Packing plants still stack cartons by hand at the end of their lines, and cannot find people to do it.
They want a six-axis palletizing robot arm, delivered as a complete cell.

1. Volume is 1,500 cells a year, at a middle price.
2. Payload is 50 kg, including whatever holds the goods. Reach is 2,050 mm to the wrist centre.
3. Goods are closed cartons of up to 30 kg, from 400 x 450 x 290 to 510 x 510 x 280 mm. They stand on the pallet less than 10 mm apart.
4. The cell serves two pallets, 1,100 mm square and 150 mm high, with their undersides 300 mm above the floor to suit the site's trucks. Stacks rise to 1.6 m above the floor.
5. Cartons arrive from behind on the site's roller conveyor, 560 mm wide and 740 mm high.
6. The arm must work on every side of its mounting. Its three main axes turn at 150°/s or more, the wrist axes at 220°/s.
7. It returns to a taught place within ±0.5 mm.
8. The cell fits a floor of 3.5 x 3.5 m, without the conveyor. A barrier at least 1.8 m high marks it; the site guards the openings. Only the robot may be bolted down.
9. The arm without its mounting weighs under 650 kg.
10. It runs from our servo controller (400 V motors, 24 V brakes, two-channel monitor of position and speed), through one size 24B and one size 10B connector, and from 6 bar air. A held carton must not drop if power or air fails.
11. The hall is dusty, at 0 to 45 °C. The body meets IP54, the wrist IP67.
12. Any drive motor can be changed on site without taking the arm apart.
13. The tool face follows ISO 9409-1-100-6-M8.

We machine, weld and assemble. Foundries, forges, moulders, gear cutters, sheet-metal and tube shops and drive makers supply us.

## Design

**How high the shoulder must stand**

The pallets settle the layout. I put them side by side ahead of the robot, with the conveyor on its flank. The farthest carton centre is then 1,922 mm from the base axis. The gripper hangs plumb, and from wrist centre to cup lips it measures 175 + 16 + 294 + 32 = 517 mm. So the wrist works between 1,247 mm above the floor (first layer, top at 730) and 2,117 mm (stack at 1,600).

The links are 150 mm from the base axis to the shoulder, 870 mm of upper arm, and a forearm of 1,016 mm set 170 mm above the elbow. That gives 150 + 870 + √(1,016² + 170²) = 2,050 mm, of which 1,900 counts from the shoulder. Standing on the floor, with its shoulder at 565, the arm would need √(1,772² + 1,552²) = 2,356 mm for the top layer. On a 1,600 mm pedestal it would need about 2,000 for the bottom one. A 1,200 mm pedestal asks 1,846 and 1,807 mm, and both fit.

The pedestal is two bent 5 mm shells welded between thick plates, with its top faced after welding. J2's peak of 6,500 N m pulls hardest sideways with the arm upright. By the masses below, it also pushes the shoulder, 1.765 m up, with about 6,500 x 302 kg m / 390 kg m² = 5,030 N. Two anchors then share (6,500 + 5,030 x 1.765) / 0.68 / 2 = 11.3 kN each.

**What the axes must hold**

I estimate the upper arm at 115 kg, the elbow with its motors at 80, and the forearm and wrist at 60. Stretched out level with the gripper plumb, J2 holds 9.81 x (115 x 0.44 + 80 x 0.87 + 60 x 1.45 + 50 x 1.9) = about 2,965 N m. Its drive is rated at 3,130 and peaks at 6,500.

That margin decides where the wrist motors go. Three 5 kg motors at the wrist would add 15 x 9.81 x 1.016 = 150 N m and leave almost nothing of the rating. I put them at the elbow and send their motion forward through three nested shafts.

For J3 the forearm and payload come to 9.81 x (60 x 0.58 + 50 x 1.016) = 840 N m, against 1,220 rated. Held out level, a 15 kg gripper and a 35 kg carton put 9.81 x (15 x 0.345 + 35 x 0.657) = 276 N m on J5, rated at 310; the hand's own weight comes on top.

All six reducers are bought cycloidal units with their own main bearings. Motor torque times ratio covers each rating:

- J1: 12 N m x 120.5 = 1,450, for 1,200.
- J2: 30 x 129 = 3,870, for 3,130.
- J3: 12 x 121 = 1,450, for 1,220.
- J4, J5 and J6: 4 N m x 98, 99 and 77 = 392, 395 and 310, for 260, 310 and 160.

Motor speed over ratio gives at least 186°/s on the main axes and 304°/s on the wrist. I rate them at 175, and at 250, 250 and 355.

**One arm on one side**

A forked upper arm would share the load between two cheeks, but J2's motor lies along the axis on the right, where the second cheek would stand. I use a single hollow arm on the left, bolted to the J2 reducer. The price is a twist: 190 kg from the elbow on, 197 mm off the arm's middle, makes 367 N m. The arm is a closed box in ductile iron with 9 mm walls. At its waist, 156 mm wide, bending is only about 8 MPa, so stiffness governs.

Turret and arm are sand cast, which gives hollows, pads and bosses in one piece at 1,500 a year. The elbow casing and forearm are A356, also sand cast, because their mass hangs far out. Castings carry 3 mm for machining. The two motor covers are moulded PC-ABS, 3.5 mm thick. This volume is low for their moulds, and I accept that for two large faceted shells that must fit round the castings.

**A full turn with lines inside**

Cables outside the base would have to wind round it. I take a hollow J1 reducer and set the motor to one side, driving through 22 and 78 teeth. A fixed pipe through the middle keeps the lines off the input, which spins at nearly 1,000 rpm. Fourteen lines rise through it, loose and greased, from clips in the base to clips high on the turret. Their straight run is 602 - 88 = 514 mm, so half a turn twists them 350°/m. Cable rated for 360°/m just allows it.

A fixed stop would take its own width out of the turn. Instead a dog under the turret swings aside when it meets a lug on the base, and stops the axis just past half a turn each way. J2 and J3 stop on polyurethane buffers.

Past J1 ten of the lines run on in a sleeve outside the upper arm, in loops that keep a radius of 3.5 diameters at shoulder and elbow.

**Three shafts and no play in the last one**

J5 and J6 have their reducers in the wrist, so play in their shafts and mitre gears is divided by 40 or 41. J4's reducer sits at the rear of the forearm, and everything after it shows at the tool. Its front spline needs 0.06 mm of play to go together. At 27 mm radius that would move the cups, 517 mm off the axis, by 0.06 / 27 x 517 = 1.1 mm. So a slit clamp squeezes the spline shut after assembly. The aluminium forearm outgrows the steel tube by 650 x 11e-6 x 35 = 0.25 mm, and a steel disc pack at the rear takes that up.

The inner shaft is 792 mm long, and 22 mm thick for most of that. Its first whirling speed is near 4,300 rpm, and J6 asks 355 x 41 / 6 = 2,430.

The wheels in the elbow's gearbox have 68, 74 and 79 teeth, growing toward the front. The longest pinion therefore passes the wheel behind its own by 78 - 20.25 - 57 = 0.75 mm, and each motor comes out alone.

Spur gears are 16MnCr5, hobbed and case-hardened; the mitre gears are bought. Most shafts are C45, with hardened tracks where seals run. Wrist body and tilt housing are ductile iron.

**Holding a carton**

Side clamps need room between cartons, and there is less than 10 mm. I lift from above with six 100 mm suction cups: 6 x 265 = 1,590 N, against 343 N for 35 kg. Their pattern covers 224 x 336 mm, inside the smallest carton. A detented valve feeds the ejector and keeps its state when power fails; non-return valves hold the vacuum for a time when air fails. Lid, cup plate and top plate are cut from aluminium plate.

**The cell round it**

Fence and stands are sawn, welded steel tube, standing by their own weight. The rear fence leaves an opening between rails for the conveyor.

**Putting it together**

The J1 reducer goes into the upturned turret, and the base on to the reducer with screws from below. This unit is bolted to the pedestal. Then come the J2 reducer and the arm, the elbow with its reducers, the shafts, the forearm and the wrist's motors; J1 to J3 get theirs joint by joint. The covers close once the harness is in. The wrist is built and shimmed on the bench, slides on to three splines as one unit, and is clamped. The gripper comes last. For service, grease goes in at nipples and old grease leaves at vents and plugs. The arm must be propped before any motor from J2 on comes out, because the brake goes with it. The cell must therefore come with bolt-on locks for J2 and J3 and a cradle for the hand; their seats on the castings have to be worked out.

**Check against the brief**

1. Volume suits the processes. Price: not costed.
2. Payload: not shown yet. With the gripper plumb J2 has 5% in hand (2,965 of 3,130 N m), on masses that I estimate. The parts must be weighed, and the arm lightened or J2's drive enlarged if they come out heavier. Held level at full stretch, J2 needs about 3,240 N m, 4% over rated. Turned on its side, the same load asks at least 276 N m of J4, rated at 260. Palletizing uses neither pose, but the buyer has yet to be asked whether other work will; if so, J2 and J4 need stronger drives. Reach: met, 2,050 mm.
3. Cartons: met; 35 kg remains beside a 15 kg gripper, and the layer leaves 4 mm gaps.
4. Pallets and stacks: met. Setting down needs 1,846 of 1,900 mm at worst; lifting a 280 mm carton clear of a full top layer needs 1,881.
5. Conveyor: met. Its 560 mm pass through a 950 mm bay, and a 290 mm carton on it reaches 1,030 mm, under a rail at 1,260.
6. Full turn and speeds: met, at 175°/s and at least 250°/s. The cables have only 3% of twist in hand.
7. Repeatability: to be tested. I estimate that the elbow casing gives 0.8 mm sideways for 1 kN at the wrist; it must be stiffened if the arm strays beyond ±0.5 mm.
8. Floor and barrier: met, 3.05 m square and 2 m high, with only the pedestal anchored. The fence marks the cell and would not stop the arm, which can reach past it; the controller keeps it inside. I have its two-channel monitor brake arm and carton a stopping distance short of the rails, which may cost speed near them. That distance is to be measured on the first cell, at full speed and load, before the limits are set.
9. Mass: about 560 kg, an estimate to be weighed.
10. Controller and air connections: met. The 24B connector uses all nine 40 A contacts and 21 of 24 at 16 A, the 10B at most 6 x 6 + 6 = 42 of 42, with a battery pair for each encoder; the air inlet is rated at 10 bar. Holding after a failure: provided for if power alone fails, missed if air does, since carton board leaks; how long the vacuum lasts is to be tested. An air receiver behind a non-return valve must feed the ejector while a pressure switch has the carton set down or, if a power cut stops the site's compressor too, until staff have propped it; its volume has to be worked out.
11. Sealing: missed for the body as drawn. Between its feet the base stands 2 mm clear of the pedestal, which lets dust in to the backs of the sockets; a gasket must close that gap. The rest, and the wrist: to be tested. Heat: not shown; the motors' torque in 45 °C air under closed covers has to be worked out with their maker.
12. Motors: met for J1, missed for J2 to J6. These also come out with the arm whole, but only once the locks and cradle are there.
13. Tool face: met, with six M8 threads on a 100 mm circle round a 63 mm pilot.

One more need is missed, at the stops. At full stretch the loaded arm has about 115 x 0.59² + 80 x 1.02² + 60 x 1.6² + 50 x 2.05² = 487 kg m² round J1. At full speed that carries 0.5 x 487 x 3.05² = 2.3 kJ, and I estimate that the dog absorbs 0.6 kJ. The buffers are not sized for a full-speed blow either. The controller's monitor has to brake first. Dog, lug and buffers must still be reworked to stop each axis at full speed and load, and the anchors checked for that blow, which will exceed J2's peak torque; J1's longer stroke may need a longer run of cable.

The model you see next still lacks the base's gasket. It also lacks the locks and cradle, the air receiver with its switch and the stronger stops. We will not release the cell until all three are in and the monitor's limits at the fence are set and tried, because people could be hurt without them.

design.py (build123d, millimetres) builds the pieces and their assembly, and ends with product, the parts list, where each made piece names the folder of its shop programs. Its other words: bodies: what moves as one, the first standing still; joins: how the copies of a body hold; joints: a tree, each at 0 in the pose drawn; holds_by: the pair that keeps a setting, or hand, or load; stops: copies that meet at the end of a range; couples: gears, screws, belts and cables; followers: pushed along until they touch; cables: drawn only; order: each copy with the way it comes from, and how far; show: about six seconds of the product at work; stands: false if it is held, hung or bolted down; mounted: what a wall, door or bench holds; pushed: stays until it is moved on; yearly: how many are made in a year; spec: the ratings, loads, sizes and flows of such a product; drives: what moves each axis; tools: tool points with their payload; unit: two parts of one bought reducer or screw. Part 1 of 6:

FILE: design.py
"""Six-axis palletizing arm, 50 kg and 2,050 mm, with its vacuum gripper, pedestal, fence and pallet stands.

Each link has its own frame: x forward, y to the robot's left, z up. Round pieces lie along their own z,
which counts like the link's coordinate along that axis.
"""

import math
from collections import defaultdict, namedtuple
from contextlib import contextmanager
from functools import cache

from build123d import *


# ---------------------------------------------------------------- how sizes are listed

PX = Plane((0, 0, 0), x_dir=(0, 1, 0), z_dir=(1, 0, 0))  # spots on it are (y, z)
PY = Plane((0, 0, 0), x_dir=(0, 0, 1), z_dir=(0, 1, 0))  # spots on it are (z, x)
PZ = Plane.XY  # spots on it are (x, y)
FRONT, BACK, LEFT, RIGHT, TOP, BOTTOM = (PX, 1), (PX, -1), (PY, 1), (PY, -1), (PZ, 1), (PZ, -1)
CENTRE = [(0, 0)]
STOCK = 3  # machining allowance on castings
DRAFT = 1.5
LEAD_IN = 0.5  # chamfer on bores, spigots and shaft ends
RAMP, RAMP_ANGLE = 4, 20  # length and slope of the lead-in of a bore that an O-ring enters
SLIP = 0.04  # comes off a spigot that slides into its bore
G14 = 13.16  # major diameter of G1/4
PITCH = {3: 0.5, 4: 0.7, 5: 0.8, 6: 1, 8: 1.25, 10: 1.5, 12: 1.75, 16: 1.5, 20: 2.5, G14: 1.337}  # M16 is the fine thread of glands
TAP_DRILL = {3: 2.5, 4: 3.3, 5: 4.2, 6: 5, 8: 6.8, 10: 8.5, 12: 10.2, 16: 14.5, 20: 17.5, G14: 11.8}
CLEARANCE = {3: 3.4, 4: 4.5, 5: 5.5, 6: 6.6, 8: 9, 10: 11, 12: 13.5, 20: 24}
HEAD = {3: (5.5, 2.5), 4: (7, 3), 5: (8.5, 4), 6: (10, 5), 8: (13, 6), 10: (16, 8), 12: (18, 10), 20: (30, 17)}  # ISO 4762: diameter, key
COUNTERBORE = {5: 9.5, 6: 11, 8: 14.5, 10: 17.5, 12: 20}

Cut = namedtuple("Cut", "kind side level spots d depth inner", defaults=[0])  # one machined feature, entered from that side at that level
Round = namedtuple("Round", "start outside inside grooves recesses", defaults=[(), (), ()])  # steps (diameter, up to z[, diameter there]); grooves outside and recesses inside (diameter, from, to)
Teeth = namedtuple("Teeth", "module count low high backlash", defaults=[0.12])
Key = namedtuple("Key", "width high length seat hub")  # DIN 6885 A; seat and hub are the keyways' depths
Bent = namedtuple("Bent", "line width thick radius holes")  # middle line in (x, z); holes (leg, along it, y, diameter)
Plate = namedtuple("Plate", "outline low thick holes windows", defaults=[(), ()])  # corners (a, b, radius); holes (spots, diameter)
Motor = namedtuple("Motor", "name square pilot circle screw shaft reach length kg key key_at end_screw socket stator bore stack")
Reducer = namedtuple("Reducer", "name pilot flange rear rim length nose shaft closed", defaults=[False])


def ring(circle, angles, centre=(0, 0)):
    """Spots on a pitch circle: at these angles, or so many evenly spaced, the first half a step on."""
    angles = [(k + 0.5) * 360 / angles for k in range(angles)] if isinstance(angles, int) else angles
    return [(centre[0] + circle / 2 * math.cos(math.radians(a)), centre[1] + circle / 2 * math.sin(math.radians(a))) for a in angles]


def beside(angle, along, aside):
    """The spot so far out along the ray at that angle, and so far to its left."""
    return ring(2 * aside, [angle + 90], ring(2 * along, [angle])[0])[0]


def groups(count, step, first=60):
    """Angles of three groups of screws, one on each post of a reducer's carrier."""
    return [first + 120 * g + step * (k - (count - 1) / 2) for g in range(3) for k in range(count)]


def grid(first, second):
    return [(a, b) for a in first for b in second]


def oblong(a0, a1, b0, b1, r):
    return [(a0, b0, r), (a1, b0, r), (a1, b1, r), (a0, b1, r)]


def both_sides(half):
    """A whole outline from its half on the side of positive b."""
    return half + [(a, -b, r) for a, b, r in half[::-1]]


def faced(side, level, spots, d, inner=0, clear=STOCK + 2):
    return Cut("face", side, level, spots, d, clear, inner)


def flat(side, level, corners, clear=STOCK + 2, cutter=20):
    return Cut("flat", side, level, corners, cutter, clear)


def backed(side, level, inner, outer, width):
    """A flange's far face, cut round its rim by a disc cutter."""
    return Cut("back", side, level, CENTRE, outer, width, inner)


def bored(side, level, spots, d, depth, cored=0, kind="bore"):
    """A bore with a chamfer; a seat has none."""
    return Cut(kind, side, level, spots, d, depth, cored)


def ramp_mouth(d, length=RAMP):
    return d + 2 * length * math.tan(math.radians(RAMP_ANGLE))


def reducer_bore(side, level, spots, reducer, deeper, cored=0):
    """Takes a reducer's rear pilot; its mouth is wider than the O-ring, and squeezes it along a ramp."""
    return [bored(side, level, spots, reducer.pilot, reducer.rear + deeper, cored, "seat"), Cut("ramp", side, level, spots, reducer.pilot, min(RAMP, reducer.rear / 3))]


def pocket(side, level, spots, d, depth, cored=0):
    return Cut("pocket", side, level, spots, d, depth, cored)


def drilled(side, level, spots, d, depth, kind="drill"):
    return Cut(kind, side, level, spots, d, depth)


def tapped(side, level, spots, m, depth, through=False):
    return Cut("tap", side, level, spots, m, depth, 0 if through else math.ceil(2.5 * PITCH[m]))


def witness(side, level, spot):
    """A drilled zero mark; those of two links lie in line when their axis stands at 0."""
    return drilled(side, level, [spot], 3, 2)


def pin_hole(joint, side, level, centre=(0, 0), angle=0):
    """Takes the shank of the diamond pin that clocks a link on its reducer's carrier."""
    d, circle = OUTPUT_PINS[joint]
    return drilled(side, level, ring(circle, [angle], centre), d, d + 1, "ream")


def radial(angle, plane, centre):
    """The side that looks out from centre at that angle on the plane; its spots are (level on the plane, 0)."""
    return Plane(plane.from_local_coords(centre), x_dir=plane.z_dir, z_dir=plane.from_local_coords(ring(2, [angle])[0])), 1


def grease_ways(side, level, spots, wall):
    """M6 ports for a nipple or a vent screw, drilled on through the wall into the chamber."""
    return [tapped(side, level, spots, 6, 9), drilled(side, level - side[1] * 12, spots, 5, wall - 12)]


class Screws(namedtuple("Screws", "m length side seat spots")):
    """ISO 4762 screws that go in from that side, with their heads on the level seat."""

    def about(self, centre):
        return self._replace(spots=[(a + centre[0], b + centre[1]) for a, b in self.spots])

    def holes(self, depth, level=None):
        return drilled(self.side, self.seat if level is None else level, self.spots, CLEARANCE[self.m], depth)

    def sinks(self, level):
        return drilled(self.side, level, self.spots, COUNTERBORE[self.m], abs(level - self.seat), "sink")

    def threads(self, level, through=0):
        return tapped(self.side, level, self.spots, self.m, through or self.length - abs(self.seat - level) + math.ceil(1.5 * PITCH[self.m]), bool(through))


# ---------------------------------------------------------------- axes, and the pose

PEDESTAL_H = 1200
SHOULDER_X, SHOULDER_Z = 150, 565
UPPER_ARM = 870
ELBOW_RISE, FOREARM = 170, 1016
HAND = 175
# The controller limits the axes, and J1 to J3 have mechanical stops 1 to 3 degrees further on.
# Its two-channel monitor of position and speed brakes an axis ahead of its stop: the stops are sized for the drives' torque, not for a blow at full speed.
# In this cell the controller also keeps J2 off the rear fence, and the gripper off the forearm.
RANGES = {"J1": (-180, 180), "J2": (-90, 135), "J3": (-80, 190), "J4": (-360, 360), "J5": (-125, 125), "J6": (-360, 360)}
STOPS = {j: (RANGES[j][0] - past, RANGES[j][1] + past) for j, past in (("J2", 1), ("J3", 3))}
POSE = {"J1": 0, "J2": 0, "J3": -2, "J4": 0, "J5": -88, "J6": -17}

# ---------------------------------------------------------------- bought drives

KEYS = {12: Key(4, 4, 10, 2.5, 1.8), 15: Key(5, 5, 12, 3, 2.3), 16: Key(5, 5, 20, 3, 2.3), 17: Key(5, 5, 12, 3, 2.3), 24: Key(8, 7, 32, 4, 3.3), 35: Key(10, 8, 50, 5, 3.3)}
TUBE_KEY = Key(6, 6, 14, 3.5, 2.8)  # on the hollow shafts
MOTOR_COLLAR = 6  # the shaft's shoulder, above the flange
LARGE_MOTOR = Motor("AC servo motor 5.5 kW, 4000 rpm, 30 N m, 400 V, with 24 V spring brake, thermal protector and absolute encoder", 174, 114.3, 200, 12, 35, 70, 240, 32, KEYS[35], 40, 12, 40, 162, 108, 115)
MIDDLE_MOTOR = Motor("AC servo motor 3 kW, 4000 rpm, 12 N m, 400 V, with 24 V spring brake, thermal protector and absolute encoder", 130, 110, 145, 8, 24, 45, 190, 15, KEYS[24], 26, 10, 23, 112, 65, 77)
SMALL_MOTOR = Motor("AC servo motor 1 kW, 5000 rpm, 4 N m, 400 V, with 24 V spring brake, thermal protector and absolute encoder", 90, 80, 100, 6, 16, 30, 125, 5, KEYS[16], 18, 6, 17, 77, 45, 48)
ENCODER_H, SOCKET_H, SIGNAL_SOCKET = 36, 12, 12
PLUG_L = {12: 48, 17: 56, 23: 75, 40: 100}  # straight cable plugs, by their thread
ANGLED_SOCKETS = {12: (12, 22), 17: (16, 28), 23: (22, 36), 40: (32, 48)}  # on the motors' backs: height of the plug's axis, and the nose's reach from the swivel
SOCKET_TURNS = {"J1": (105, 180), "J2": (-90, 180), "J3": (100, 195), "J4": (90, 90), "J5": (-70, 0), "J6": (-105, 195)}  # how the power and the encoder socket are swivelled
POWER_PLUGS = {17: (1, 14), 23: (1, 30), 40: (1.5, 70)}  # by their thread: its pitch, and the amperes of a contact
DRAW_BOLT, INPUT_START = 25, -20  # hold the input gears of J2 and J3 on their motors' collars
J1_REDUCER = Reducer("hollow cycloidal reducer 34:1, 1960 N m, with main bearings", 300, 360, 24, 92, 100, 8, 110)
J2_REDUCER = Reducer("cycloidal reducer 129:1, 3130 N m, with main bearings", 284, 340, 24, 44, 88, 6, 58)
J3_REDUCER = Reducer("cycloidal reducer 121:1, 1225 N m, with main bearings", 206, 244, 36, 52, 80, 6, 44)
J4_REDUCER = Reducer("hollow cycloidal reducer 31:1, 265 N m, with main bearings", 150, 200, 28, 42, 58, 4, 54, True)
J5_REDUCER = Reducer("cycloidal reducer 41:1, 340 N m, with main bearings", 124, 168, 20, 38, 58, 5, 24)
J6_REDUCER = Reducer("cycloidal reducer 41:1, 167 N m, with main bearings", 104, 134, 6, 18, 46, 5, 16, True)
REDUCERS = {"J1": J1_REDUCER, "J2": J2_REDUCER, "J3": J3_REDUCER, "J4": J4_REDUCER, "J5": J5_REDUCER, "J6": J6_REDUCER}
RATIOS = {"J1": 34, "J2": 129, "J3": 121, "J4": 31, "J5": 41, "J6": 41}
CARRIER = {r: round(0.82 * r.pilot) for r in REDUCERS.values()}  # the output spigots
OUTPUT_PINS = {"J1": (12, 200), "J2": (12, 200), "J3": (12, 148), "J4": (8, 92), "J5": (8, 80), "J6": (8, 66)}  # diameter, circle
DIAMOND_PINS = {6: (10.5, 10.5), 8: (8.5, 4.5), 10: (10, 10), 12: (12, 12)}  # shank and head by diameter; where a spigot or a round pin centres a piece, one of these clocks it
RING_PINS, CRANKS = 30, (0, 120, 240)
PLAY, PRESS, LIGHT_PRESS, PILOT_PLAY = 0.06, 0.02, 0.011, 0.08  # in a bearing; on a shaft; on a small bearing's rings or a keyed gear; on a reducer's spigots
Fitting = namedtuple("Fitting", "name thread pitch length flats high body bore grams")
FITTINGS = {
    "Grease nipple": Fitting("grease nipple M6, DIN 71412 A, straight", 6, 1, 5.5, 7, 3, [(4.5, 6), (6.5, 8.5), (6.5, 10.5, 4.5)], 1.5, 3),
    "Bulkhead union": Fitting("push-in bulkhead union M16 x 1.5, 8 mm tube, 10 bar", 16, 1.5, 18, 19, 5, [(14, 14), (12, 17)], 8, 38),
    "Tool socket": Fitting("circular panel socket M12, 8 pins, 30 V, 2 A, thread M16 x 1.5", 16, 1.5, 15, 19, 4, [(12, 14)], 0, 21),
    "Tube connector": Fitting("straight push-in connector G1/4, 8 mm tube, nitrile seal, 16 bar", G14, PITCH[G14], 7, 16, 5.5, [(13.8, 18.5), (12, 21)], 6, 22),
    "Blow-off valve": Fitting("non-return valve G1/4 with throttle, 8 mm push-in, opens at 1.5 bar", G14, PITCH[G14], 9, 17, 6, [(16, 32), (12, 36)], 4, 34),
    "Harness gland": Fitting("split cable gland M50 x 1.5 with strain relief, clamps 27 to 35 mm, nylon, IP67", 50, 1.5, 12, 55, 6, [(47, 9), (55, 22), (55, 28, 45)], 36, 68),
    "Ejector": Fitting("in-line vacuum ejector G1/4, 6 bar, 180 l/min, with non-return valve, filter and silencer", G14, PITCH[G14], 9, 22, 10, [(24, 60), (20, 100), (14, 112)], 6, 95),
    "Vacuum switch": Fitting("electronic vacuum switch G1/4, 24 V, PNP, -1 to 0 bar", G14, PITCH[G14], 9, 17, 6, [(19, 42), (10, 52)], 0, 40),
    "Standoff": Fitting("male-female hexagon standoff M3 x 10 + 6, 5.5 across flats, brass", 3, 0.5, 6, 5.5, 10, [], 0, 2),
    "Cup stem": Fitting("flat nitrile suction cup 100 mm on a G1/4 stem with flow valve, 265 N", G14, PITCH[G14], 9.5, 17, 6, [(12, 11), (12, 15, 14.5), (12, 16)], 6, 26),
}
PANEL_NUTS = {16: (19, 2.8), 50: (55, 5)}  # across flats, high
CIRCLIPS = {15: (14.3, 1, 3.6), 35: (33, 1.5, 5.6), 50: (47, 2, 6.9), 80: (76.5, 2.5, 8.6)}  # DIN 471: groove, thickness, lug
SNAP_RINGS = {24: (24.8, 1.2, 1.8), 30: (31, 1.5, 2.3), 62: (63.2, 1.5, 2.3)}  # in a bore: groove, thickness, width
WASHERS = {5: (5.3, 10, 1), 6: (6.4, 12, 1.6), 20: (21, 37, 3)}  # ISO 7089
END_WASHERS = {4: (4.3, 15, 1.5), 5: (5.3, 23, 2), 6: (6.4, 18, 3), 10: (10.5, 30, 4)}
BONDED_SEAL = (6.7, 11, 1)  # under a vent screw
SHIMS, SHIM_T = {12: 18, 18: 25, 25: 35}, 0.5  # DIN 988, bore and outside; one is picked for each bevel gear, to set its mesh
BUFFERS = {"Buffer": (50, 30, 10, 28), "Elbow buffer": (30, 20, 8, 20)}  # solid polyurethane: diameter, height, stud and its length
GASKET_T, GASKET_FITTED = 1, 0.8
# All screws but the earth screw go in with thread locker, which also seals those whose holes open into a grease chamber; faces without O-ring or gasket take flange sealant

# ---------------------------------------------------------------- base

BASE_H, FOOT_H, BASE_REAR, BASE_SIDE = 160, 30, -375, 262
BASE_OUTLINE = both_sides([(254, 184, 16), (160, 184, 18), (105, BASE_SIDE, 16), (-112, BASE_SIDE, 16), (-150, 180, 20), (-248, 180, 20), (-280, BASE_SIDE, 14), (-318, BASE_SIDE, 16), (-372, 212, 18)])
BASE_ROOM = both_sides([(242, 172, 12), (150, 172, 20), (98, 250, 12), (-104, 250, 12), (-142, 168, 24), (-258, 168, 24), (-278, 205, 12), (-360, 205, 12)])
BASE_FOOT = both_sides([(256, 160, 10), (264, 185, 10), (264, 268, 42), (140, 268, 10), (110, 264, 10), (-319, 264, 16), (-374, 213, 18)])
BASE_UNDER, BASE_PAD = 2, -BASE_SIDE - 3  # the underside between the feet; the pads on both sides
BASE_DECK, J1_SEAT, J1_UNDER = 144, 186, 140  # underside of the top, the carrier's seat, the screws' seat
FOOT_SCREWS = Screws(20, 55, TOP, FOOT_H - 2 + WASHERS[20][2], grid((-200, 200), (-218, 218)))
BASE_PINS, BASE_PIN_D = [(230, 218), (-230, -218)], 12  # a round and a diamond pin locate it on the pedestal
J1_OUTPUT_SCREWS = Screws(12, 65, BOTTOM, J1_UNDER, ring(200, groups(4, 20)))
PIPE_D = 80
PIPE = Round(J1_UNDER - 4, [(84, J1_UNDER), (PIPE_D + 0.06, J1_SEAT + 8), (PIPE_D - SLIP, 358)], [(70, 358)], [(CIRCLIPS[PIPE_D][0], J1_SEAT, J1_SEAT + 2.65)])
PIPE_LINER = Round(-12, [(70.06, 0), (78, 3)], [(64, 3)])  # in both ends of the pipe
CONNECTOR_T = 5
CONNECTOR_FACE = BASE_REAR - CONNECTOR_T
PANEL_SCREWS = Screws(6, 16, BACK, CONNECTOR_FACE, grid((-180, -60, 60, 180), (40, 142)))
PANEL_WINDOW = oblong(-166, 166, 52, 130, 12)
# Housings of size 24B and 10B: their spot, and the window and the screws' spacing along y and z.
MAIN_PLUGS = {"Power socket": ((4, 91), (113, 36), (130, 32)), "Signal socket": ((103, 91), (36, 66), (32, 83))}
BATTERY_AT, AIR_INLET_AT = (-118, 91), (146, 91)
MAIN_PLUG_SCREWS = Screws(4, 10, BACK, CONNECTOR_FACE - 6, [at for (y, z), _, (a, b) in MAIN_PLUGS.values() for at in grid((y - a / 2, y + a / 2), (z - b / 2, z + b / 2))])
BATTERY_SCREWS = Screws(4, 10, BACK, CONNECTOR_FACE - 5, [(BATTERY_AT[0] + a, BATTERY_AT[1]) for a in (-40, 40)])
CONNECTOR_PLATE = Plate(oblong(-192, 192, 30, 152, 8), CONNECTOR_FACE, CONNECTOR_T, [(PANEL_SCREWS.spots, CLEARANCE[6]), ([AIR_INLET_AT], 16.2), ([BATTERY_AT], 12)],
                        [oblong(y - w / 2, y + w / 2, z - h / 2, z + h / 2, 2) for (y, z), (w, h), _ in MAIN_PLUGS.values()])
CONNECTOR_PLATE_CUTS = [tapped(BOTTOM, CONNECTOR_FACE, MAIN_PLUG_SCREWS.spots + BATTERY_SCREWS.spots, 4, CONNECTOR_T, True)]
HUMP_H, MARK_AT = 200, (-322, -45)
MARK_SCREWS = Screws(6, 16, TOP, HUMP_H + 4, [(MARK_AT[0] - 16, MARK_AT[1] + b) for b in (-12, 12)])
ZERO_BRACKET = Bent([(-28, 2), (2, 2), (2, 96), (66, 96)], 44, 4, 4, [(0, 12, y, CLEARANCE[6]) for y in (-12, 12)] + [(2, 56, 0, 4)])  # its last hole is J1's zero mark
STOP_LUG, STOP_LUG_H = oblong(-330, -280, -14, 14, 14), 232  # meets the turret's dog
LUG_FOOT, LUG_FOOT_H = [(-340, -15, 6), (-304, -15, 4), (-304, -38, 10), (-258, -38, 12), (-258, 38, 12), (-340, 38, 12)], 208  # backs the lug up to just under the dog
DECK_PAD, DECK_PAD_H = oblong(-10, 70, -216, -160, 8), 180
DRAIN_AT, DRAIN_WALL = (72, 32), 27  # J1's old grease leaves here, by a tube from under the reducer
BONDING_SCREW = Screws(6, 12, RIGHT, BASE_PAD, [(100, 40)])  # for the site's earth strap
GREASE_WAY = {r: (round(r.shaft + 0.06 * r.pilot), round(0.04 * r.pilot)) for r in REDUCERS.values()}  # through a reducer: circle and diameter
J1_OUTLET_AT = ring(GREASE_WAY[J1_REDUCER][0], [-60])[0]
HARNESS_D = 32  # a woven sleeve, 2 thick, closed on ten lines; it begins past J1, where they leave the turret
HARNESS_GRIP = HARNESS_D - 2  # bore of the rubber in every clamp, clip and gland that holds it
BUNDLE_D, BUNDLE_AT = 26, (-190, 44, 76)  # the four cables of J1 and J2
LINES_D, LINES_AT = 28, (BUNDLE_AT[0], -16, 32)  # the ten lines without their sleeve; clips of the bundle's size squeeze them
CLIP_T, CLIP_TAB, LUG_T, LOCK_WASHER = 3, 13, 1, (6.4, 11, 0.7)
EARTH_Z, EARTH_AT = BASE_DECK - 10, (-300, 135)  # a post under the deck, faced bright
EARTH_SCREW = Screws(6, 12, BOTTOM, EARTH_Z - LOCK_WASHER[2] - LUG_T, [EARTH_AT])
CLIP_SCREW = Screws(6, 12, BOTTOM, LINES_AT[2] + BUNDLE_D / 2, [(LINES_AT[0], LINES_AT[1] - BUNDLE_D / 2 - CLIP_TAB)])  # on two more posts
BUNDLE_SCREW = Screws(6, 12, BOTTOM, BUNDLE_AT[2] + BUNDLE_D / 2, [(BUNDLE_AT[0], BUNDLE_AT[1] + BUNDLE_D / 2 + CLIP_TAB)])
SIDE_PAD = oblong(-74, 96, BASE_PAD - 30, BASE_PAD + 19, 6)
BASE_PADS = [oblong(BASE_REAR - 30, BASE_REAR + 20, -197, 197, 6), SIDE_PAD, [(x, -y, r) for x, y, r in SIDE_PAD[::-1]]]  # with the prints of the cores that form their faces
# The folded robot is lifted by two transport brackets with fork pockets and sling eyes, which come off once it stands
BRACKET_HOLES = grid((24, 140), (-56, 78))
BASE_FOOT_CUTS = [
    faced(BOTTOM, 0, FOOT_SCREWS.spots, 92),
    faced(TOP, FOOT_H - 2, FOOT_SCREWS.spots, 40, 0, STOCK),
    FOOT_SCREWS.holes(FOOT_H - 2, FOOT_H - 2),
    flat(TOP, HUMP_H, [(MARK_AT[0] - 36, MARK_AT[1] - 29), (MARK_AT[0] + 14, MARK_AT[1] + 29)], STOP_LUG_H + 5 - HUMP_H),
    MARK_SCREWS.threads(HUMP_H),
    PANEL_SCREWS.threads(BASE_REAR),
    *[screw.threads(screw.seat + CLIP_T) for screw in (CLIP_SCREW, BUNDLE_SCREW)],
    faced(BOTTOM, EARTH_Z, [EARTH_AT], 28, 0, STOCK),
    EARTH_SCREW.threads(EARTH_Z),
    *[tapped(side, -side[1] * BASE_PAD, BRACKET_HOLES, 12, 20) for side in (LEFT, RIGHT)],
    tapped(RIGHT, BASE_PAD, [DRAIN_AT], G14, DRAIN_WALL, True),
    BONDING_SCREW.threads(BASE_PAD),
]
BASE_SEAT_CUTS = [
    faced(BOTTOM, J1_UNDER, CENTRE, 226, 66, STOCK),
    faced(TOP, J1_SEAT + 4, CENTRE, 290, 66, STOCK),
    bored(TOP, J1_SEAT + 4, CENTRE, CARRIER[J1_REDUCER], 4, 70),
    bored(TOP, J1_SEAT, CENTRE, PIPE_D, J1_SEAT - J1_UNDER + 4, 72),
    J1_OUTPUT_SCREWS.holes(J1_SEAT - J1_UNDER + 1),
    drilled(BOTTOM, J1_UNDER, [J1_OUTLET_AT], TAP_DRILL[G14], J1_SEAT - J1_UNDER + 1),
    tapped(BOTTOM, J1_UNDER, [J1_OUTLET_AT], G14, 12),
]
BASE_BLIND = [pin_hole("J1", TOP, J1_SEAT), drilled(BOTTOM, 0, BASE_PINS, BASE_PIN_D, BASE_PIN_D + 1, "ream")]

# ---------------------------------------------------------------- turret

SKIRT_Z, SKIRT_D, SKIRT_H, DECK_Z, CHAMBER_Z = 262, 400, 22, 360, 334
J1_REAR = J1_SEAT + J1_REDUCER.length
J1_CASE_SCREWS = Screws(12, 50, BOTTOM, SKIRT_Z - 30, ring(332, 12))
J1_PINION_COUNT, CENTRE_TEETH = 22, Teeth(2.5, 78, 299, 319, 0.15)
J1_MOTOR_ANGLE = 254
J1_MOTOR_AT = ring(CENTRE_TEETH.module * (J1_PINION_COUNT + CENTRE_TEETH.count), [J1_MOTOR_ANGLE])[0]
CENTRE_BEARING, CENTRE_BEARING_Z = (90, 115, 13), 326
PIPE_SEAL = (PIPE_D, 100, 10)
CENTRE_FLANGE, CENTRE_SCREWS = 148, Screws(6, 20, TOP, 308, ring(136, 6))  # a driver reaches them past the bearing
CENTRE_GEAR = Round(295, [(CENTRE_FLANGE, CENTRE_TEETH.low), (200, CENTRE_TEETH.high), (97, CENTRE_BEARING_Z), (90, CENTRE_BEARING_Z + 13)], [(100, 299), (82, CENTRE_BEARING_Z + 13)])
CENTRE_GEAR_CUTS = [CENTRE_SCREWS.sinks(CENTRE_TEETH.high), CENTRE_SCREWS.holes(13)]
CHEEK_D, CHEEK_Y, J2_FACE, J2_MOTOR_FACE = 370, 30, 72, 22
J2_AT = (SHOULDER_Z, SHOULDER_X)
J2_REAR = J2_FACE - J2_REDUCER.rear
J2_CASE_SCREWS = Screws(12, 40, LEFT, J2_REAR + J2_REDUCER.rim, ring(314, 16))
TRAY_FRONT, TRAY_SIDE, TRAY_REAR = 280, -250, -140
COVER_WALL, COVER_EDGE, COVER_VALLEY, COVER_RIM = 3.5, 9, 2, CHEEK_Y - 1.5
COVER_SIDE_SCREWS = Screws(6, 16, RIGHT, TRAY_SIDE - COVER_WALL, grid([378], range(-110, 251, 90)))
COVER_BAND, COVER_BAND_T = [(COVER_RIM, 735, 0), (-133, 475, 40), (-238, 404, 0), (-238, 352, 0), (COVER_RIM, 352, 0)], 0.5  # stiffens the front edge, under its screws
COVER_FRONT_SCREWS = Screws(6, 16, FRONT, TRAY_FRONT + COVER_WALL + COVER_BAND_T, [(8, 672), (-34, 604), (-76, 536), (-118, 468), (-180, 424)])
COVER_REAR = Plane((TRAY_REAR - 5, TRAY_SIDE, 0), x_dir=(0, 0, 1), z_dir=(-1, -0.04, 0))
COVER_REAR_SCREW = Screws(6, 16, (COVER_REAR, 1), 0, [(445, 24)])
COVER_SCREWS = (COVER_SIDE_SCREWS, COVER_FRONT_SCREWS, COVER_REAR_SCREW)
COVER_HOLES = [screws.holes(COVER_WALL + COVER_BAND_T) for screws in COVER_SCREWS]
WEB_FACE, CHEEK_FACE, WEB_HOLE_AT, WEB_HOLE_D = CHEEK_Y + 0.5, J2_FACE - 4, (426, -26), 63
LOOP_SCREW = Screws(6, 12, TOP, WEB_HOLE_AT[0] - HARNESS_GRIP / 2, [(WEB_HOLE_AT[1] - HARNESS_GRIP / 2 - CLIP_TAB, 86)])  # clips the harness where its loop to the upper arm begins
BUFFER_SEAT = Plane((194, 112, 314), x_dir=(0, 1, 0), z_dir=(1, 0, 1))
REAR_BUFFER_AT, REAR_BUFFER_Z = (-123, 112), 423
# J1's stop: the base's lug swings the dog aside until the heads of two screws on its ears meet the bracket, so that the axis has a whole turn.
# The finger bears the drive's 15 kN. In an overrun it bends at 30 kN, before pivot or lug give, takes 0.6 kJ, and is renewed.
STOP_X, DOG_BRACKET, DOG_T, DOG_EAR, PIVOT_SEAT = 232, (70, 80, 30), 20, 56, 10  # the pivot's shoulder is let into the bracket, so that its thread takes no shear
DOG_TOP = SKIRT_Z - DOG_BRACKET[2]
DOG_SWING = math.degrees(math.acos((DOG_BRACKET[1] + HEAD[12][0]) / 2 / DOG_EAR))
DOG_PIVOT, DOG_SPRING = (16, 24, 11, 12, 18), (16.3, 31.5, 0.8, 1.5)  # ISO 7379: shoulder, head and its height, thread and its length; DIN 2093: bore, outside, thickness, room
STOP_SCREWS = Screws(10, 40, BOTTOM, DOG_TOP + 11, grid((STOP_X - 22, STOP_X + 22), (-26, 26)))
STOP_CUTS = [STOP_SCREWS.sinks(DOG_TOP), STOP_SCREWS.holes(SKIRT_Z - STOP_SCREWS.seat), bored(BOTTOM, DOG_TOP, [(STOP_X, 0)], DOG_PIVOT[0], PIVOT_SEAT),
             tapped(BOTTOM, DOG_TOP + PIVOT_SEAT, [(STOP_X, 0)], DOG_PIVOT[3], DOG_BRACKET[2] - PIVOT_SEAT, True)]
EAR_SCREWS = Screws(12, 16, TOP, DOG_TOP, grid([0], (-DOG_EAR, DOG_EAR)))
LIMIT_DOG = Plate(both_sides([(76, 10, 6), (42, 10, 10), (14, 34, 14), (14, DOG_EAR + 14, 12), (-14, DOG_EAR + 14, 12), (-22, 20, 20)]), DOG_TOP - DOG_T, DOG_T)
LIMIT_DOG_CUTS = [pocket(BOTTOM, LIMIT_DOG.low, CENTRE, 33, DOG_SPRING[3]), drilled(BOTTOM, LIMIT_DOG.low, CENTRE, DOG_PIVOT[0], DOG_T + 1, "ream"), tapped(BOTTOM, LIMIT_DOG.low, EAR_SCREWS.spots, 12, DOG_T, True)]
ZERO_LUG = oblong(-248, -170, MARK_AT[1] - 12, MARK_AT[1] + 12, 8)  # reaches toward the zero bracket
SKIRT_PAD, SKIRT_PAD_ANGLE = oblong(186, 211, -22, 22, 4), -36
# The ten lines and the four cables of J1 and J2 take J1's twist on a straight, free run from low in the base, through the pipe, to two clips high on the cheek.
RISER_FOOT, RISER_CLIP_Z, LINES_RISER, BUNDLE_RISER = 88, 610, (-14, -6), (18, 2)
RISER_SCREWS = [Screws(6, 12, RIGHT, y + BUNDLE_D / 2, [(RISER_CLIP_Z, x + math.copysign(BUNDLE_D / 2 + CLIP_TAB, x))]) for x, y in (LINES_RISER, BUNDLE_RISER)]
RIM_HOLES, RIM_HOLE_Y = (-14, -4, 14, 24, 62, 74, 92, 102), 50  # angles of the holes for the user's own stops of J2
J1_PORTS, J2_VENT_AT = [(20, 120), (85, -85)], (SHOULDER_Z + 120, SHOULDER_X)  # for grease: inlet and vent


def motor_screws(motor, face=0):
    """The four screws of a motor's flange, in the motor's own frame."""
    return Screws(motor.screw, {6: 20, 8: 30, 12: 40}[motor.screw], BOTTOM, face - round(0.12 * motor.square), ring(motor.circle, 4))


TURRET_CUTS = [
    faced(BOTTOM, SKIRT_Z, CENTRE, SKIRT_D + 12, 276),
    flat(BOTTOM, SKIRT_Z, [(185, -62), (282, 62)]),
    *reducer_bore(BOTTOM, SKIRT_Z, CENTRE, J1_REDUCER, 2, 284),
    J1_CASE_SCREWS.threads(SKIRT_Z),
    STOP_SCREWS.threads(SKIRT_Z, SKIRT_H + 4),
    bored(BOTTOM, CENTRE_BEARING_Z - 2, CENTRE, CENTRE_BEARING[1], CENTRE_BEARING[2] + 2, 88),
    pocket(BOTTOM, CENTRE_BEARING_Z + 13, CENTRE, 106, 3, 88),
    faced(TOP, DECK_Z, [J1_MOTOR_AT], 172, 62),
    bored(TOP, DECK_Z, [J1_MOTOR_AT], MIDDLE_MOTOR.pilot, 6, 64),
    tapped(TOP, DECK_Z, ring(MIDDLE_MOTOR.circle, 4, J1_MOTOR_AT), 8, 16),
    bored(BOTTOM, CENTRE_BEARING_Z + 16, CENTRE, PIPE_SEAL[1], PIPE_SEAL[2] + 1, 88),
    faced(TOP, DECK_Z, J1_PORTS, 30),
    *grease_ways(TOP, DECK_Z, J1_PORTS, DECK_Z - CHAMBER_Z),
    faced(LEFT, J2_FACE, [J2_AT], 350, 276, STOCK),
    *reducer_bore(LEFT, J2_FACE, [J2_AT], J2_REDUCER, 2, 276),
    J2_CASE_SCREWS.about(J2_AT).threads(J2_FACE),
    faced(RIGHT, J2_MOTOR_FACE, [J2_AT], 190, 104),
    faced(RIGHT, J2_MOTOR_FACE, ring(LARGE_MOTOR.circle, 4, J2_AT), 42),
    bored(RIGHT, J2_MOTOR_FACE, [J2_AT], LARGE_MOTOR.pilot, 25, 106),
    tapped(RIGHT, J2_MOTOR_FACE, ring(LARGE_MOTOR.circle, 4, J2_AT), 12, 24, True),
    faced(RIGHT, J2_MOTOR_FACE, [J2_VENT_AT], 30),
    *grease_ways(RIGHT, J2_MOTOR_FACE, [J2_VENT_AT], J2_REAR - 2 - J2_MOTOR_FACE),
]
SKIRT_HOLES, WEB_HOLES = ring(382, (62, 120, 180, 212)), [(500, -120), (620, -120), (680, -40)]  # hold the casting on the machine
CHEEK_HOLES = [J2_CASE_SCREWS.about(J2_AT).spots[k] for k in (0, 6, 9, 12, 14)]  # likewise; they run on from the reducer's screw holes and end under the cover
TURRET_HOLES = [
    drilled(LEFT, CHEEK_Y + 12, WEB_HOLES, 6.6, 12),
    drilled(RIGHT, CHEEK_Y, CHEEK_HOLES, 6.6, J2_FACE + STOCK - CHEEK_Y),
    drilled(BOTTOM, SKIRT_Z, SKIRT_HOLES, 6.6, SKIRT_H + 4),
    COVER_SIDE_SCREWS.threads(TRAY_SIDE, 17),
    COVER_FRONT_SCREWS.threads(TRAY_FRONT, 14),
    COVER_REAR_SCREW.threads(-COVER_WALL, 14),
    tapped((BUFFER_SEAT, 1), 0, CENTRE, 10, 31),
    tapped(TOP, REAR_BUFFER_Z, [REAR_BUFFER_AT], 10, 31),
    *[screw.threads(screw.seat + CLIP_T) for screw in RISER_SCREWS],
    LOOP_SCREW.threads(LOOP_SCREW.seat - CLIP_T),
    *[tapped(radial(angle, PY, J2_AT), CHEEK_D / 2, [(RIM_HOLE_Y, 0)], 8, 12) for angle in RIM_HOLES],
]
TURRET_MARKS = [witness(TOP, SKIRT_Z + SKIRT_H, (ZERO_LUG[0][0] + 8, MARK_AT[1])), witness(TOP, SHOULDER_Z + CHEEK_D / 2, (SHOULDER_X, J2_FACE - 10))]
# The shoulder cover's facets: a point on each, and the way it looks.
COVER_SKEW, COVER_RISE = 1, 3  # the mould opens so many degrees forward and upward of y: draft for the front wall, and for the steel that shuts under the lower edge
COVER_PLACE = Rot(-COVER_RISE, 0, COVER_SKEW)
COVER_CROWN = (110, -295, 600)
COVER_FACETS = [(COVER_CROWN, (math.tan(math.radians(COVER_SKEW)), -1, 0)), ((0, -295, 740), (0, -0.02, 1)), ((242, -295, 0), (1, -1, 0)), ((0, -295, 435), (0, -1, -1)),
                ((242, -295, 510), (1, -0.41, -0.36)), ((50, -295, 0), (-0.2, -1, 0)), ((50, -295, 740), (-0.44, -0.03, 1))]
COVER_ENDS = [((TRAY_FRONT + COVER_WALL, 0, 0), (1, 0, 0)), (COVER_REAR.origin, COVER_REAR.z_dir)]

# ---------------------------------------------------------------- upper arm

ARM_PARTING, ARM_OUTER, ARM_WALL, ARM_CORNER = 190, 250, 9, 15
# Sections: along the arm, half its width, its inner and its outer face.
ARM_ROWS = [(30, 156, 136, ARM_OUTER - 1), (80, 146, 116, ARM_OUTER), (135, 131, 102, ARM_OUTER), (200, 113, 106, ARM_OUTER), (270, 98, 124, ARM_OUTER), (400, 84, 141, ARM_OUTER),
            (530, 78, 143, ARM_OUTER), (650, 80, 141, ARM_OUTER), (750, 93, 141, ARM_OUTER), (850, 112, 142, ARM_OUTER - 1)]
SHOULDER_HUB, ELBOW_HUB = 330, 232
J2_SEAT = J2_REAR + J2_REDUCER.length
J3_FACE, J3_AT = 100, (UPPER_ARM, 0)
J3_REAR = J3_FACE - J3_REDUCER.rear
J3_SEAT = J3_REAR + J3_REDUCER.length
J2_OUTPUT_SCREWS = Screws(12, 40, LEFT, J2_SEAT + 22, ring(200, groups(6, 13)) + ring(150, groups(2, 22)))
J3_OUTPUT_SCREWS = Screws(10, 110, LEFT, J3_SEAT + 94, ring(148, groups(7, 14)))
CLAMP_SPAN, CLAMP_Y, ARM_CLAMPS_AT = 38, ARM_OUTER + 4, (285, 720)
LINER_D, LINER_L, CLAMP_ROOM = 40, 56, 38  # a split rubber bush lines each clamp, and stands out past its edges
CLAMP_HALF = CLAMP_ROOM / 2 + 1
CLAMP = Bent([(-50, 1), (-CLAMP_HALF, 1), (-CLAMP_HALF, CLAMP_ROOM + 1), (CLAMP_HALF, CLAMP_ROOM + 1), (CLAMP_HALF, 1), (50, 1)], 40, 2, 2,
             [(0, 50 - CLAMP_SPAN, 0, CLEARANCE[6]), (4, CLAMP_SPAN - CLAMP_HALF, 0, CLEARANCE[6])])
CLAMP_SCREWS = Screws(6, 12, LEFT, CLAMP_Y + 2, grid(ARM_CLAMPS_AT, (-CLAMP_SPAN, CLAMP_SPAN)))
HARNESS_Y = CLAMP_Y + CLAMP_ROOM / 2
DUCT_Y, DUCT = CLAMP_Y + CLAMP_ROOM + 2, (370, 562)
DUCT_SCREWS = Screws(6, 12, LEFT, DUCT_Y + 2, grid((DUCT[0] + 16, DUCT[1] - 16), (-44, 44)))
HARNESS_COVER = Plate(oblong(*DUCT, -58, 58, 6), DUCT_Y, 2, [(DUCT_SCREWS.spots, CLEARANCE[6])])
ARM_BOSSES = grid((336, 610, 670), (-52, 52))  # tapped for the user's own lines
ARM_PRINTS, ARM_PRINT_D = [(410, 0), (522, 0)], 56  # core holes under the harness cover
ARM_STOP, ARM_REAR_STOP, ARM_STOP_Y = (182, 262, 60, 114), (245, 305, -108, -64), 94  # the pads that meet the turret's two buffers
ARM_POINTER = (188, 224, -13, 13)  # carries J2's zero mark
ELBOW_LUG, ELBOW_LUG_HALF, ELBOW_LUG_Y = (640, 690, UPPER_ARM - 135), 28, 108  # meets the elbow's: where its gusset begins, where that ends, and its end
ARM_SHOULDER_CUTS = [
    faced(RIGHT, J2_SEAT - 4, CENTRE, 258, 0, STOCK),
    bored(RIGHT, J2_SEAT - 4, CENTRE, CARRIER[J2_REDUCER], 4),
    flat(RIGHT, ARM_STOP_Y, [(ARM_STOP[0] - 6, ARM_STOP[2] - 6), (ARM_STOP[1] + 6, ARM_STOP[3] + 6)]),
    faced(LEFT, J2_OUTPUT_SCREWS.seat, CENTRE, 226, 0, STOCK),
    J2_OUTPUT_SCREWS.holes(22),
    tapped(LEFT, J2_OUTPUT_SCREWS.seat, CENTRE, 6, 22, True),
    *[flat(LEFT, CLAMP_Y, [(z - 32, -64), (z + 32, 64)], STOCK) for z in ARM_CLAMPS_AT],
    CLAMP_SCREWS.threads(CLAMP_Y, 14),
    flat(LEFT, DUCT_Y, [(DUCT[0] - 12, -70), (DUCT[1] + 12, 70)], STOCK),
    DUCT_SCREWS.threads(DUCT_Y),
    tapped(LEFT, CLAMP_Y, ARM_BOSSES, 6, 14, True),
]
ARM_ELBOW_CUTS = [
    faced(RIGHT, J3_SEAT - 4, [J3_AT], 252, 108, 6),
    bored(RIGHT, J3_SEAT - 4, [J3_AT], CARRIER[J3_REDUCER], 4, 100),
    faced(LEFT, J3_OUTPUT_SCREWS.seat, [J3_AT], 180, 0, STOCK),
    J3_OUTPUT_SCREWS.about(J3_AT).holes(J3_OUTPUT_SCREWS.seat - J3_SEAT),
    tapped(LEFT, J3_OUTPUT_SCREWS.seat, [J3_AT], 6, 17, True),
]
ARM_BLIND = [pin_hole("J2", RIGHT, J2_SEAT), pin_hole("J3", RIGHT, J3_SEAT, J3_AT), witness(RIGHT, ARM_STOP_Y, (ARM_POINTER[0] + 7, 0)), witness(RIGHT, ELBOW_LUG_Y, (ELBOW_LUG[2] - 7, 0))]

# ---------------------------------------------------------------- elbow casing and the wrist's gearbox

J3_CASE_SCREWS = Screws(10, 30, LEFT, J3_REAR + J3_REDUCER.rim, ring(226, 12))
J3_MOTOR_FACE = 38
J3_FLANGE_SCREWS = Screws(6, 20, BOTTOM, J3_REAR - 10, ring(190, 8))
J3_MOTOR_FLANGE = Round(J3_MOTOR_FACE, [(172, J3_REAR - 10), (204, J3_REAR), (173 - SLIP, J3_REAR + 3)], [(MIDDLE_MOTOR.pilot, J3_REAR + 3)])
J3_VENT_AT = (-76, 0)
J3_MOTOR_FLANGE_CUTS = [J3_FLANGE_SCREWS.holes(10), tapped(BOTTOM, J3_MOTOR_FACE, ring(MIDDLE_MOTOR.circle, 4), 8, 16), *grease_ways(BOTTOM, J3_MOTOR_FACE, [J3_VENT_AT], J3_REAR + 3 - J3_MOTOR_FACE)]
# J3's stop sits on three of the case's screws, and a round and a diamond pin lead a blow into the case's steel flange. The arm's lug lies on these rays of the elbow when it meets one of the two buffers.
ELBOW_STOP_T, STOP_REBATE, STOP_PINS, STOP_PIN_D = 30, 8, ring(226, (30, 60)), 10
STOP_RAYS, STOP_RADIUS = (STOPS["J3"][1] - 180, STOPS["J3"][0] + 180), 157
STOP_ASIDE = ELBOW_LUG_HALF + BUFFERS["Elbow buffer"][1]
ELBOW_STOP_SCREWS = J3_CASE_SCREWS._replace(length=J3_CASE_SCREWS.length + 10, seat=J3_CASE_SCREWS.seat + 10, spots=J3_CASE_SCREWS.spots[:3])
ELBOW_STOP = Plate([(*beside(*corner), r) for *corner, r in (
    (10, 104, -8, 2), (45, 104 / math.cos(math.radians(35)), 0, 104), (80, 104, 8, 2), (80, 128, 8, 4), (STOP_RAYS[1], 131, -STOP_ASIDE, 3), (STOP_RAYS[1], 176, -STOP_ASIDE, 4),
    (sum(STOP_RAYS) / 2, 204, 0, 60), (STOP_RAYS[0], 176, STOP_ASIDE, 4), (STOP_RAYS[0], 129, STOP_ASIDE, 3), (10, 128, -8, 4))], J3_CASE_SCREWS.seat - STOP_REBATE, ELBOW_STOP_T)
ELBOW_BUFFER_SEATS = [Plane((*beside(ray, STOP_RADIUS, side * STOP_ASIDE), ELBOW_STOP.low + ELBOW_STOP_T / 2), x_dir=(0, 0, 1), z_dir=(*beside(ray, 0, -side), 0)) for ray, side in zip(STOP_RAYS, (1, -1))]
# The harness crosses to the elbow ahead of the hub, between the stops, where the upper arm never comes.
BRACKET_T, CROSSING_AT = 5, (79, 240)
BRACKET_SCREWS = Screws(8, 20, RIGHT, ELBOW_STOP.low - BRACKET_T, [(72, 142), (104, 142)])
HARNESS_BRACKET = Plate([(58, 128, 8), (39, 276, 30), (116, 276, 30), (122, 128, 8)], BRACKET_SCREWS.seat, BRACKET_T, [(BRACKET_SCREWS.spots, CLEARANCE[8]), ([CROSSING_AT], 50.5)])
ELBOW_STOP_CUTS = [faced(BOTTOM, J3_CASE_SCREWS.seat, CENTRE, J3_REDUCER.flange + 1, 200, STOP_REBATE), BRACKET_SCREWS._replace(side=BOTTOM).threads(ELBOW_STOP.low),
                   drilled(BOTTOM, J3_CASE_SCREWS.seat, STOP_PINS, STOP_PIN_D, STOP_PIN_D, "ream"),
                   pocket(TOP, ELBOW_STOP.low + ELBOW_STOP_T, ELBOW_STOP_SCREWS.spots, 22, ELBOW_STOP_T - STOP_REBATE - 10), ELBOW_STOP_SCREWS._replace(side=TOP).holes(10)]
ELBOW_STOP_HOLES = [tapped((seat, 1), 0, CENTRE, BUFFERS["Elbow buffer"][2], BUFFERS["Elbow buffer"][3] + 2) for seat in ELBOW_BUFFER_SEATS]
ROLL_AT = (0, ELBOW_RISE)
GEARBOX_REAR, GEARBOX_WEB, CASING_FRONT, CASING_SIDE, J4_FACE = 44, (82, 96), 132, -200, 150
J4_REAR = J4_FACE - J4_REDUCER.rear
J4_SEAT = J4_REAR + J4_REDUCER.length
# The wheels grow toward the front, so that each pinion slides past the other axes' wheels whatever their teeth's places
GEARBOX_MODULE, PAIR_COUNT = 1.5, 104  # teeth of a wheel and its pinion together
WHEEL_TEETH = {j: Teeth(GEARBOX_MODULE, count, x, x + 14) for j, count, x in (("J4", 79, 103), ("J5", 74, 66), ("J6", 68, 48))}
WHEEL_D = {j: t.module * (t.count + 2) for j, t in WHEEL_TEETH.items()}
MOTOR_ANGLES = {"J4": 58, "J5": 136, "J6": 219}
MOTORS_AT = {j: ring(GEARBOX_MODULE * PAIR_COUNT, [a])[0] for j, a in MOTOR_ANGLES.items()}
PLATE_T, PLATE_EDGE = 15, -108

WRIST_MOTOR_FACE = GEARBOX_REAR - PLATE_T
PINION_TEETH = {j: Teeth(GEARBOX_MODULE, PAIR_COUNT - t.count, t.low - 1 - WRIST_MOTOR_FACE, t.high + 1 - WRIST_MOTOR_FACE) for j, t in WHEEL_TEETH.items()}
PINION_TEETH["J1"] = CENTRE_TEETH._replace(count=J1_PINION_COUNT, low=DECK_Z - CENTRE_TEETH.high - 2, high=DECK_Z - CENTRE_TEETH.low + 2)
END_SCREWS = {"J1": 25, "J4": 65, "J5": 25, "J6": 16}  # their lengths
WRIST_MOTOR_CLOCKS = {"J6": 0, "J5": 270, "J4": 180}  # turn the sockets toward the harness; the lowest motor is fitted first
PINION_RECESS = {"J1": (32, 13), "J4": (20, 9), "J5": (20, 9), "J6": (20, 0)}  # for the screw and washer on the motor shaft's end


def pinion_blank(joint):
    motor, teeth, (recess, deep) = MIDDLE_MOTOR if joint == "J1" else SMALL_MOTOR, PINION_TEETH[joint], PINION_RECESS[joint]
    return Round(MOTOR_COLLAR, [(motor.shaft + 16, teeth.low), (teeth.module * (teeth.count + 2), teeth.high)], [(motor.shaft, teeth.high - deep)] + [(recess, teeth.high)] * bool(deep))


PINIONS = {j: pinion_blank(j) for j in PINION_TEETH}
WHEELS = {"J4": Round(103, [(WHEEL_D["J4"], 117)], [(50, 117)]), "J5": Round(66, [(WHEEL_D["J5"], 80), (40, 86)], [(35, 86)]), "J6": Round(GEARBOX_REAR - 4, [(21, 42), (28, 48), (WHEEL_D["J6"], 62)], [(17, 62)])}
WHEEL_KEYS = {"J4": TUBE_KEY, "J5": TUBE_KEY, "J6": KEYS[17]}
TUBE_BEARING, SHAFT_BEARING = (35, 55, 10), (17, 30, 7)
TOP_SCREW_AT = ring(164, [97])  # between the motors of J4 and J5, far enough out for its counterbore to clear their O-rings
PLATE_SCREWS = Screws(8, 25, BACK, WRIST_MOTOR_FACE + 9, TOP_SCREW_AT + ring(142, (10, 177, 262, 300)))
PLATE_DOWELS = ring(142, [281]) + [(-91, 3)]
GEARBOX_PORTS = ring(90, (300, 345))
SHAFT_BEARING_END = WHEELS["J6"].start
RETAINER_SCREWS = Screws(4, 10, TOP, GEARBOX_WEB[1] + 2, ring(76, 4))
BEARING_RETAINER = Plate(oblong(-40, 40, -40, 40, 26), GEARBOX_WEB[1], 2, [(CENTRE, 52), (RETAINER_SCREWS.spots, CLEARANCE[4])])  # shuts the tilt tube's bearing into the web
PINION_WAYS, PINION_LAND = {"J4": 54, "J5": 54, "J6": 62}, 10  # through the plate and into the casing; the land round each takes sealant
MOTOR_PLATE = Plate([(88, -10, 20), (88, 114, 12), (-8, 114, 12), (PLATE_EDGE, 102, 12), (PLATE_EDGE, -96, 12), (-12, -96, 12), (48, -68, 20)], WRIST_MOTOR_FACE, PLATE_T,
                    [([MOTORS_AT[j]], d) for j, d in PINION_WAYS.items()])
BRANCH_D, BRANCH_Z = 22, 88  # the six cables of the wrist's motors are clipped to the plate's edge
BRANCH_SCREW = Screws(6, 12, BACK, PLATE_EDGE - CLIP_T, [(BRANCH_Z - ELBOW_RISE + BRANCH_D / 2 + CLIP_TAB, GEARBOX_REAR - PLATE_T / 2)])
MOTOR_PLATE_CUTS = [
    bored(BOTTOM, WRIST_MOTOR_FACE, list(MOTORS_AT.values()), SMALL_MOTOR.pilot, 5, min(PINION_WAYS.values())),
    tapped(BOTTOM, WRIST_MOTOR_FACE, [s for at in MOTORS_AT.values() for s in ring(SMALL_MOTOR.circle, 4, at)], 6, PLATE_T, True),
    PLATE_SCREWS._replace(side=BOTTOM).sinks(WRIST_MOTOR_FACE),
    PLATE_SCREWS._replace(side=BOTTOM).holes(PLATE_T - 9),
    bored(TOP, GEARBOX_REAR, CENTRE, SHAFT_BEARING[1], GEARBOX_REAR - SHAFT_BEARING_END + SHAFT_BEARING[2]),
    pocket(TOP, SHAFT_BEARING_END - SHAFT_BEARING[2], CENTRE, 26, 1),
    Cut("recess", TOP, SHAFT_BEARING_END + SNAP_RINGS[30][1] + 0.1, CENTRE, SNAP_RINGS[30][0], SNAP_RINGS[30][1] + 0.1),
    *grease_ways(BOTTOM, WRIST_MOTOR_FACE, GEARBOX_PORTS, PLATE_T),
    BRANCH_SCREW.threads(PLATE_EDGE),
]
PLATE_PIN_HOLES = drilled(TOP, GEARBOX_REAR, PLATE_DOWELS, 6, 11, "ream")  # blind, so that the pins are shut in
FOREARM_FLANGE = 186
FOREARM_SCREWS = Screws(8, 55, FRONT, FOREARM_FLANGE, ring(176, 12))
HOOD_SCREWS = Screws(6, 16, RIGHT, CASING_SIDE - COVER_WALL, [(220, 108), (178, 108), (135, 108), (45, 108), (-45, 104), (-98, 48)])
HOOD_RIM = 92
RING_LUGS = ring(284, (-20, -65, -112))
SIDE_PLATE_SCREWS = Screws(6, 12, LEFT, HOOD_RIM + 2, [(272, 108), (160, 108), *RING_LUGS])
# Three angles tie the side plate's free edge to the hood. Each has its corner on the hood's wall, x looking in from there and z into the hood.
HOOD_REAR, HOOD_TOP, HOOD_SLOPE, ANGLE_T, ANGLE_LEG, ANGLE_HOLE = -228, 298, 0.02, 4, 34, 24
ANGLE_PLACES = [Plane((x, HOOD_RIM, z), x_dir=inward, z_dir=(0, -1, 0)).location * Pos(COVER_WALL, 0, 0) for x, z, inward in ((HOOD_REAR, -14, (1, 0, 0)), (HOOD_REAR, 122, (1, 0, 0)), (-116, HOOD_TOP, (0, 0, -1)))]
HOOD_ANGLE = Bent([(ANGLE_LEG, ANGLE_T / 2), *[(ANGLE_T / 2 + HOOD_SLOPE * z, z) for z in (ANGLE_T / 2, ANGLE_LEG)]], 20, ANGLE_T, 4, [])
ANGLE_FOOT_SCREW = Screws(5, 8, BOTTOM, -2, [(ANGLE_HOLE, 0)])
ANGLE_WALL_SCREW = Screws(5, 12, (Plane((0, 0, 0), x_dir=(HOOD_SLOPE, 0, 1), z_dir=(-1, 0, HOOD_SLOPE)), 1), COVER_WALL, [(ANGLE_HOLE, 0)])
ANGLE_THREADS = [screw.threads(0, ANGLE_T) for screw in (ANGLE_FOOT_SCREW, ANGLE_WALL_SCREW)]
ANGLE_FEET = [(foot.Z, foot.X) for foot in ((place * Pos(ANGLE_HOLE, 0, 0)).position for place in ANGLE_PLACES)]
HOOD_HOLES = [screws.holes(COVER_WALL) for screws in (HOOD_SCREWS, *[ANGLE_WALL_SCREW._replace(side=(Plane(place * ANGLE_WALL_SCREW.side[0].location), 1)) for place in ANGLE_PLACES])]
SIDE_PLATE = Plate([(130, 118, 4), (HOOD_TOP, 118, 6), (HOOD_TOP, -146, 10), (146, HOOD_REAR, 10), (-40, HOOD_REAR, 10), (-82, -190, 10), (-101, -110, 6), (-90, -94, 4), (-20, -153, 126), (130, -83, 126)], HOOD_RIM, 2,
                   [(SIDE_PLATE_SCREWS.spots, CLEARANCE[6]), (ANGLE_FEET, CLEARANCE[5])])
OUTLET_SCREWS = Screws(6, 12, FRONT, CASING_FRONT + 2, grid((-172, -62, 48), (-40, 48)))
TOOL_SOCKET_AT, AIR_OUTLET_AT, HARNESS_INLET_AT = (-20, 14), (20, -10), (-118, 4)
OUTLET_PLATE = Plate(oblong(-184, 60, -50, 58, 6), CASING_FRONT, 2, [(OUTLET_SCREWS.spots, CLEARANCE[6]), ([TOOL_SOCKET_AT, AIR_OUTLET_AT], 16.2), ([HARNESS_INLET_AT], 50.5)])
WALL_SCREWS = Screws(8, 10, FRONT, CASING_FRONT - 1, [(-130, 225), (-130, 130)])  # shut two holes for the user's equipment
CHIN = [(-52, CASING_FRONT - 1), (-120, 64)]  # the sloping wall under the outlets; its plug lets water out of the hood
CHIN_SIDE, CHIN_PLUG_AT = (Plane((CHIN[0][1], 0, CHIN[0][0]), x_dir=(0, 1, 0), z_dir=(CHIN[0][0] - CHIN[1][0], 0, CHIN[1][1] - CHIN[0][1])), 1), (10, -56)
CHIN_SEAT, CHIN_SEAT_R = faced(CHIN_SIDE, -1.5, [CHIN_PLUG_AT], 26, 0, STOCK), 3  # spot face under the plug's head, and its corner


def about_roll(spots):
    return [(y, z + ELBOW_RISE) for y, z in spots]


CASING_CUTS = [
    faced(LEFT, J3_FACE, CENTRE, 266, 196),
    *reducer_bore(LEFT, J3_FACE, CENTRE, J3_REDUCER, 7, 198),
    J3_CASE_SCREWS.threads(J3_FACE),
    flat(LEFT, HOOD_RIM, [(124, 84), (304, 122)], 9),
    faced(LEFT, HOOD_RIM, RING_LUGS, 27),
    SIDE_PLATE_SCREWS.threads(HOOD_RIM),
    faced(FRONT, J4_FACE, [ROLL_AT], 214, 116),
    *reducer_bore(FRONT, J4_FACE, [ROLL_AT], J4_REDUCER, 1, 116),
    faced(FRONT, GEARBOX_WEB[1], [ROLL_AT], 100, 36, STOCK),
    bored(FRONT, GEARBOX_WEB[1], [ROLL_AT], TUBE_BEARING[1], TUBE_BEARING[2], 40),
    pocket(FRONT, GEARBOX_WEB[1] - TUBE_BEARING[2], [ROLL_AT], 49, 5, 40),
    RETAINER_SCREWS._replace(side=FRONT).about(ROLL_AT).threads(GEARBOX_WEB[1]),
    FOREARM_SCREWS.about(ROLL_AT).threads(J4_FACE),
    flat(FRONT, CASING_FRONT, [(-196, -60), (72, 66)]),
    OUTLET_SCREWS.threads(CASING_FRONT),
    faced(BACK, GEARBOX_REAR, [ROLL_AT], 144, 64, STOCK + 1),
    *[faced(BACK, GEARBOX_REAR, about_roll([MOTORS_AT[j]]), d + 2 * PINION_LAND + 8, 0, STOCK + 1) for j, d in PINION_WAYS.items()],
    faced(BACK, GEARBOX_REAR, about_roll(TOP_SCREW_AT), 32, 0, STOCK + 1),
    faced(BACK, GEARBOX_REAR, about_roll(PLATE_DOWELS[1:]), 56, 0, STOCK + 1),
    *[pocket(BACK, GEARBOX_REAR, about_roll([MOTORS_AT[j]]), PINION_WAYS[j], depth) for j, depth in (("J4", 76), ("J5", 40), ("J6", 30))],
    PLATE_SCREWS.about(ROLL_AT).threads(GEARBOX_REAR),
    drilled(BACK, GEARBOX_REAR, about_roll(PLATE_DOWELS), 6, PLATE_PIN_HOLES.depth, "ream"),
]
CASING_HOLES = [HOOD_SCREWS.threads(CASING_SIDE, 14), WALL_SCREWS.threads(CASING_FRONT - 1, 11), tapped(CHIN_SIDE, 0, [CHIN_PLUG_AT], G14, 14, True)]
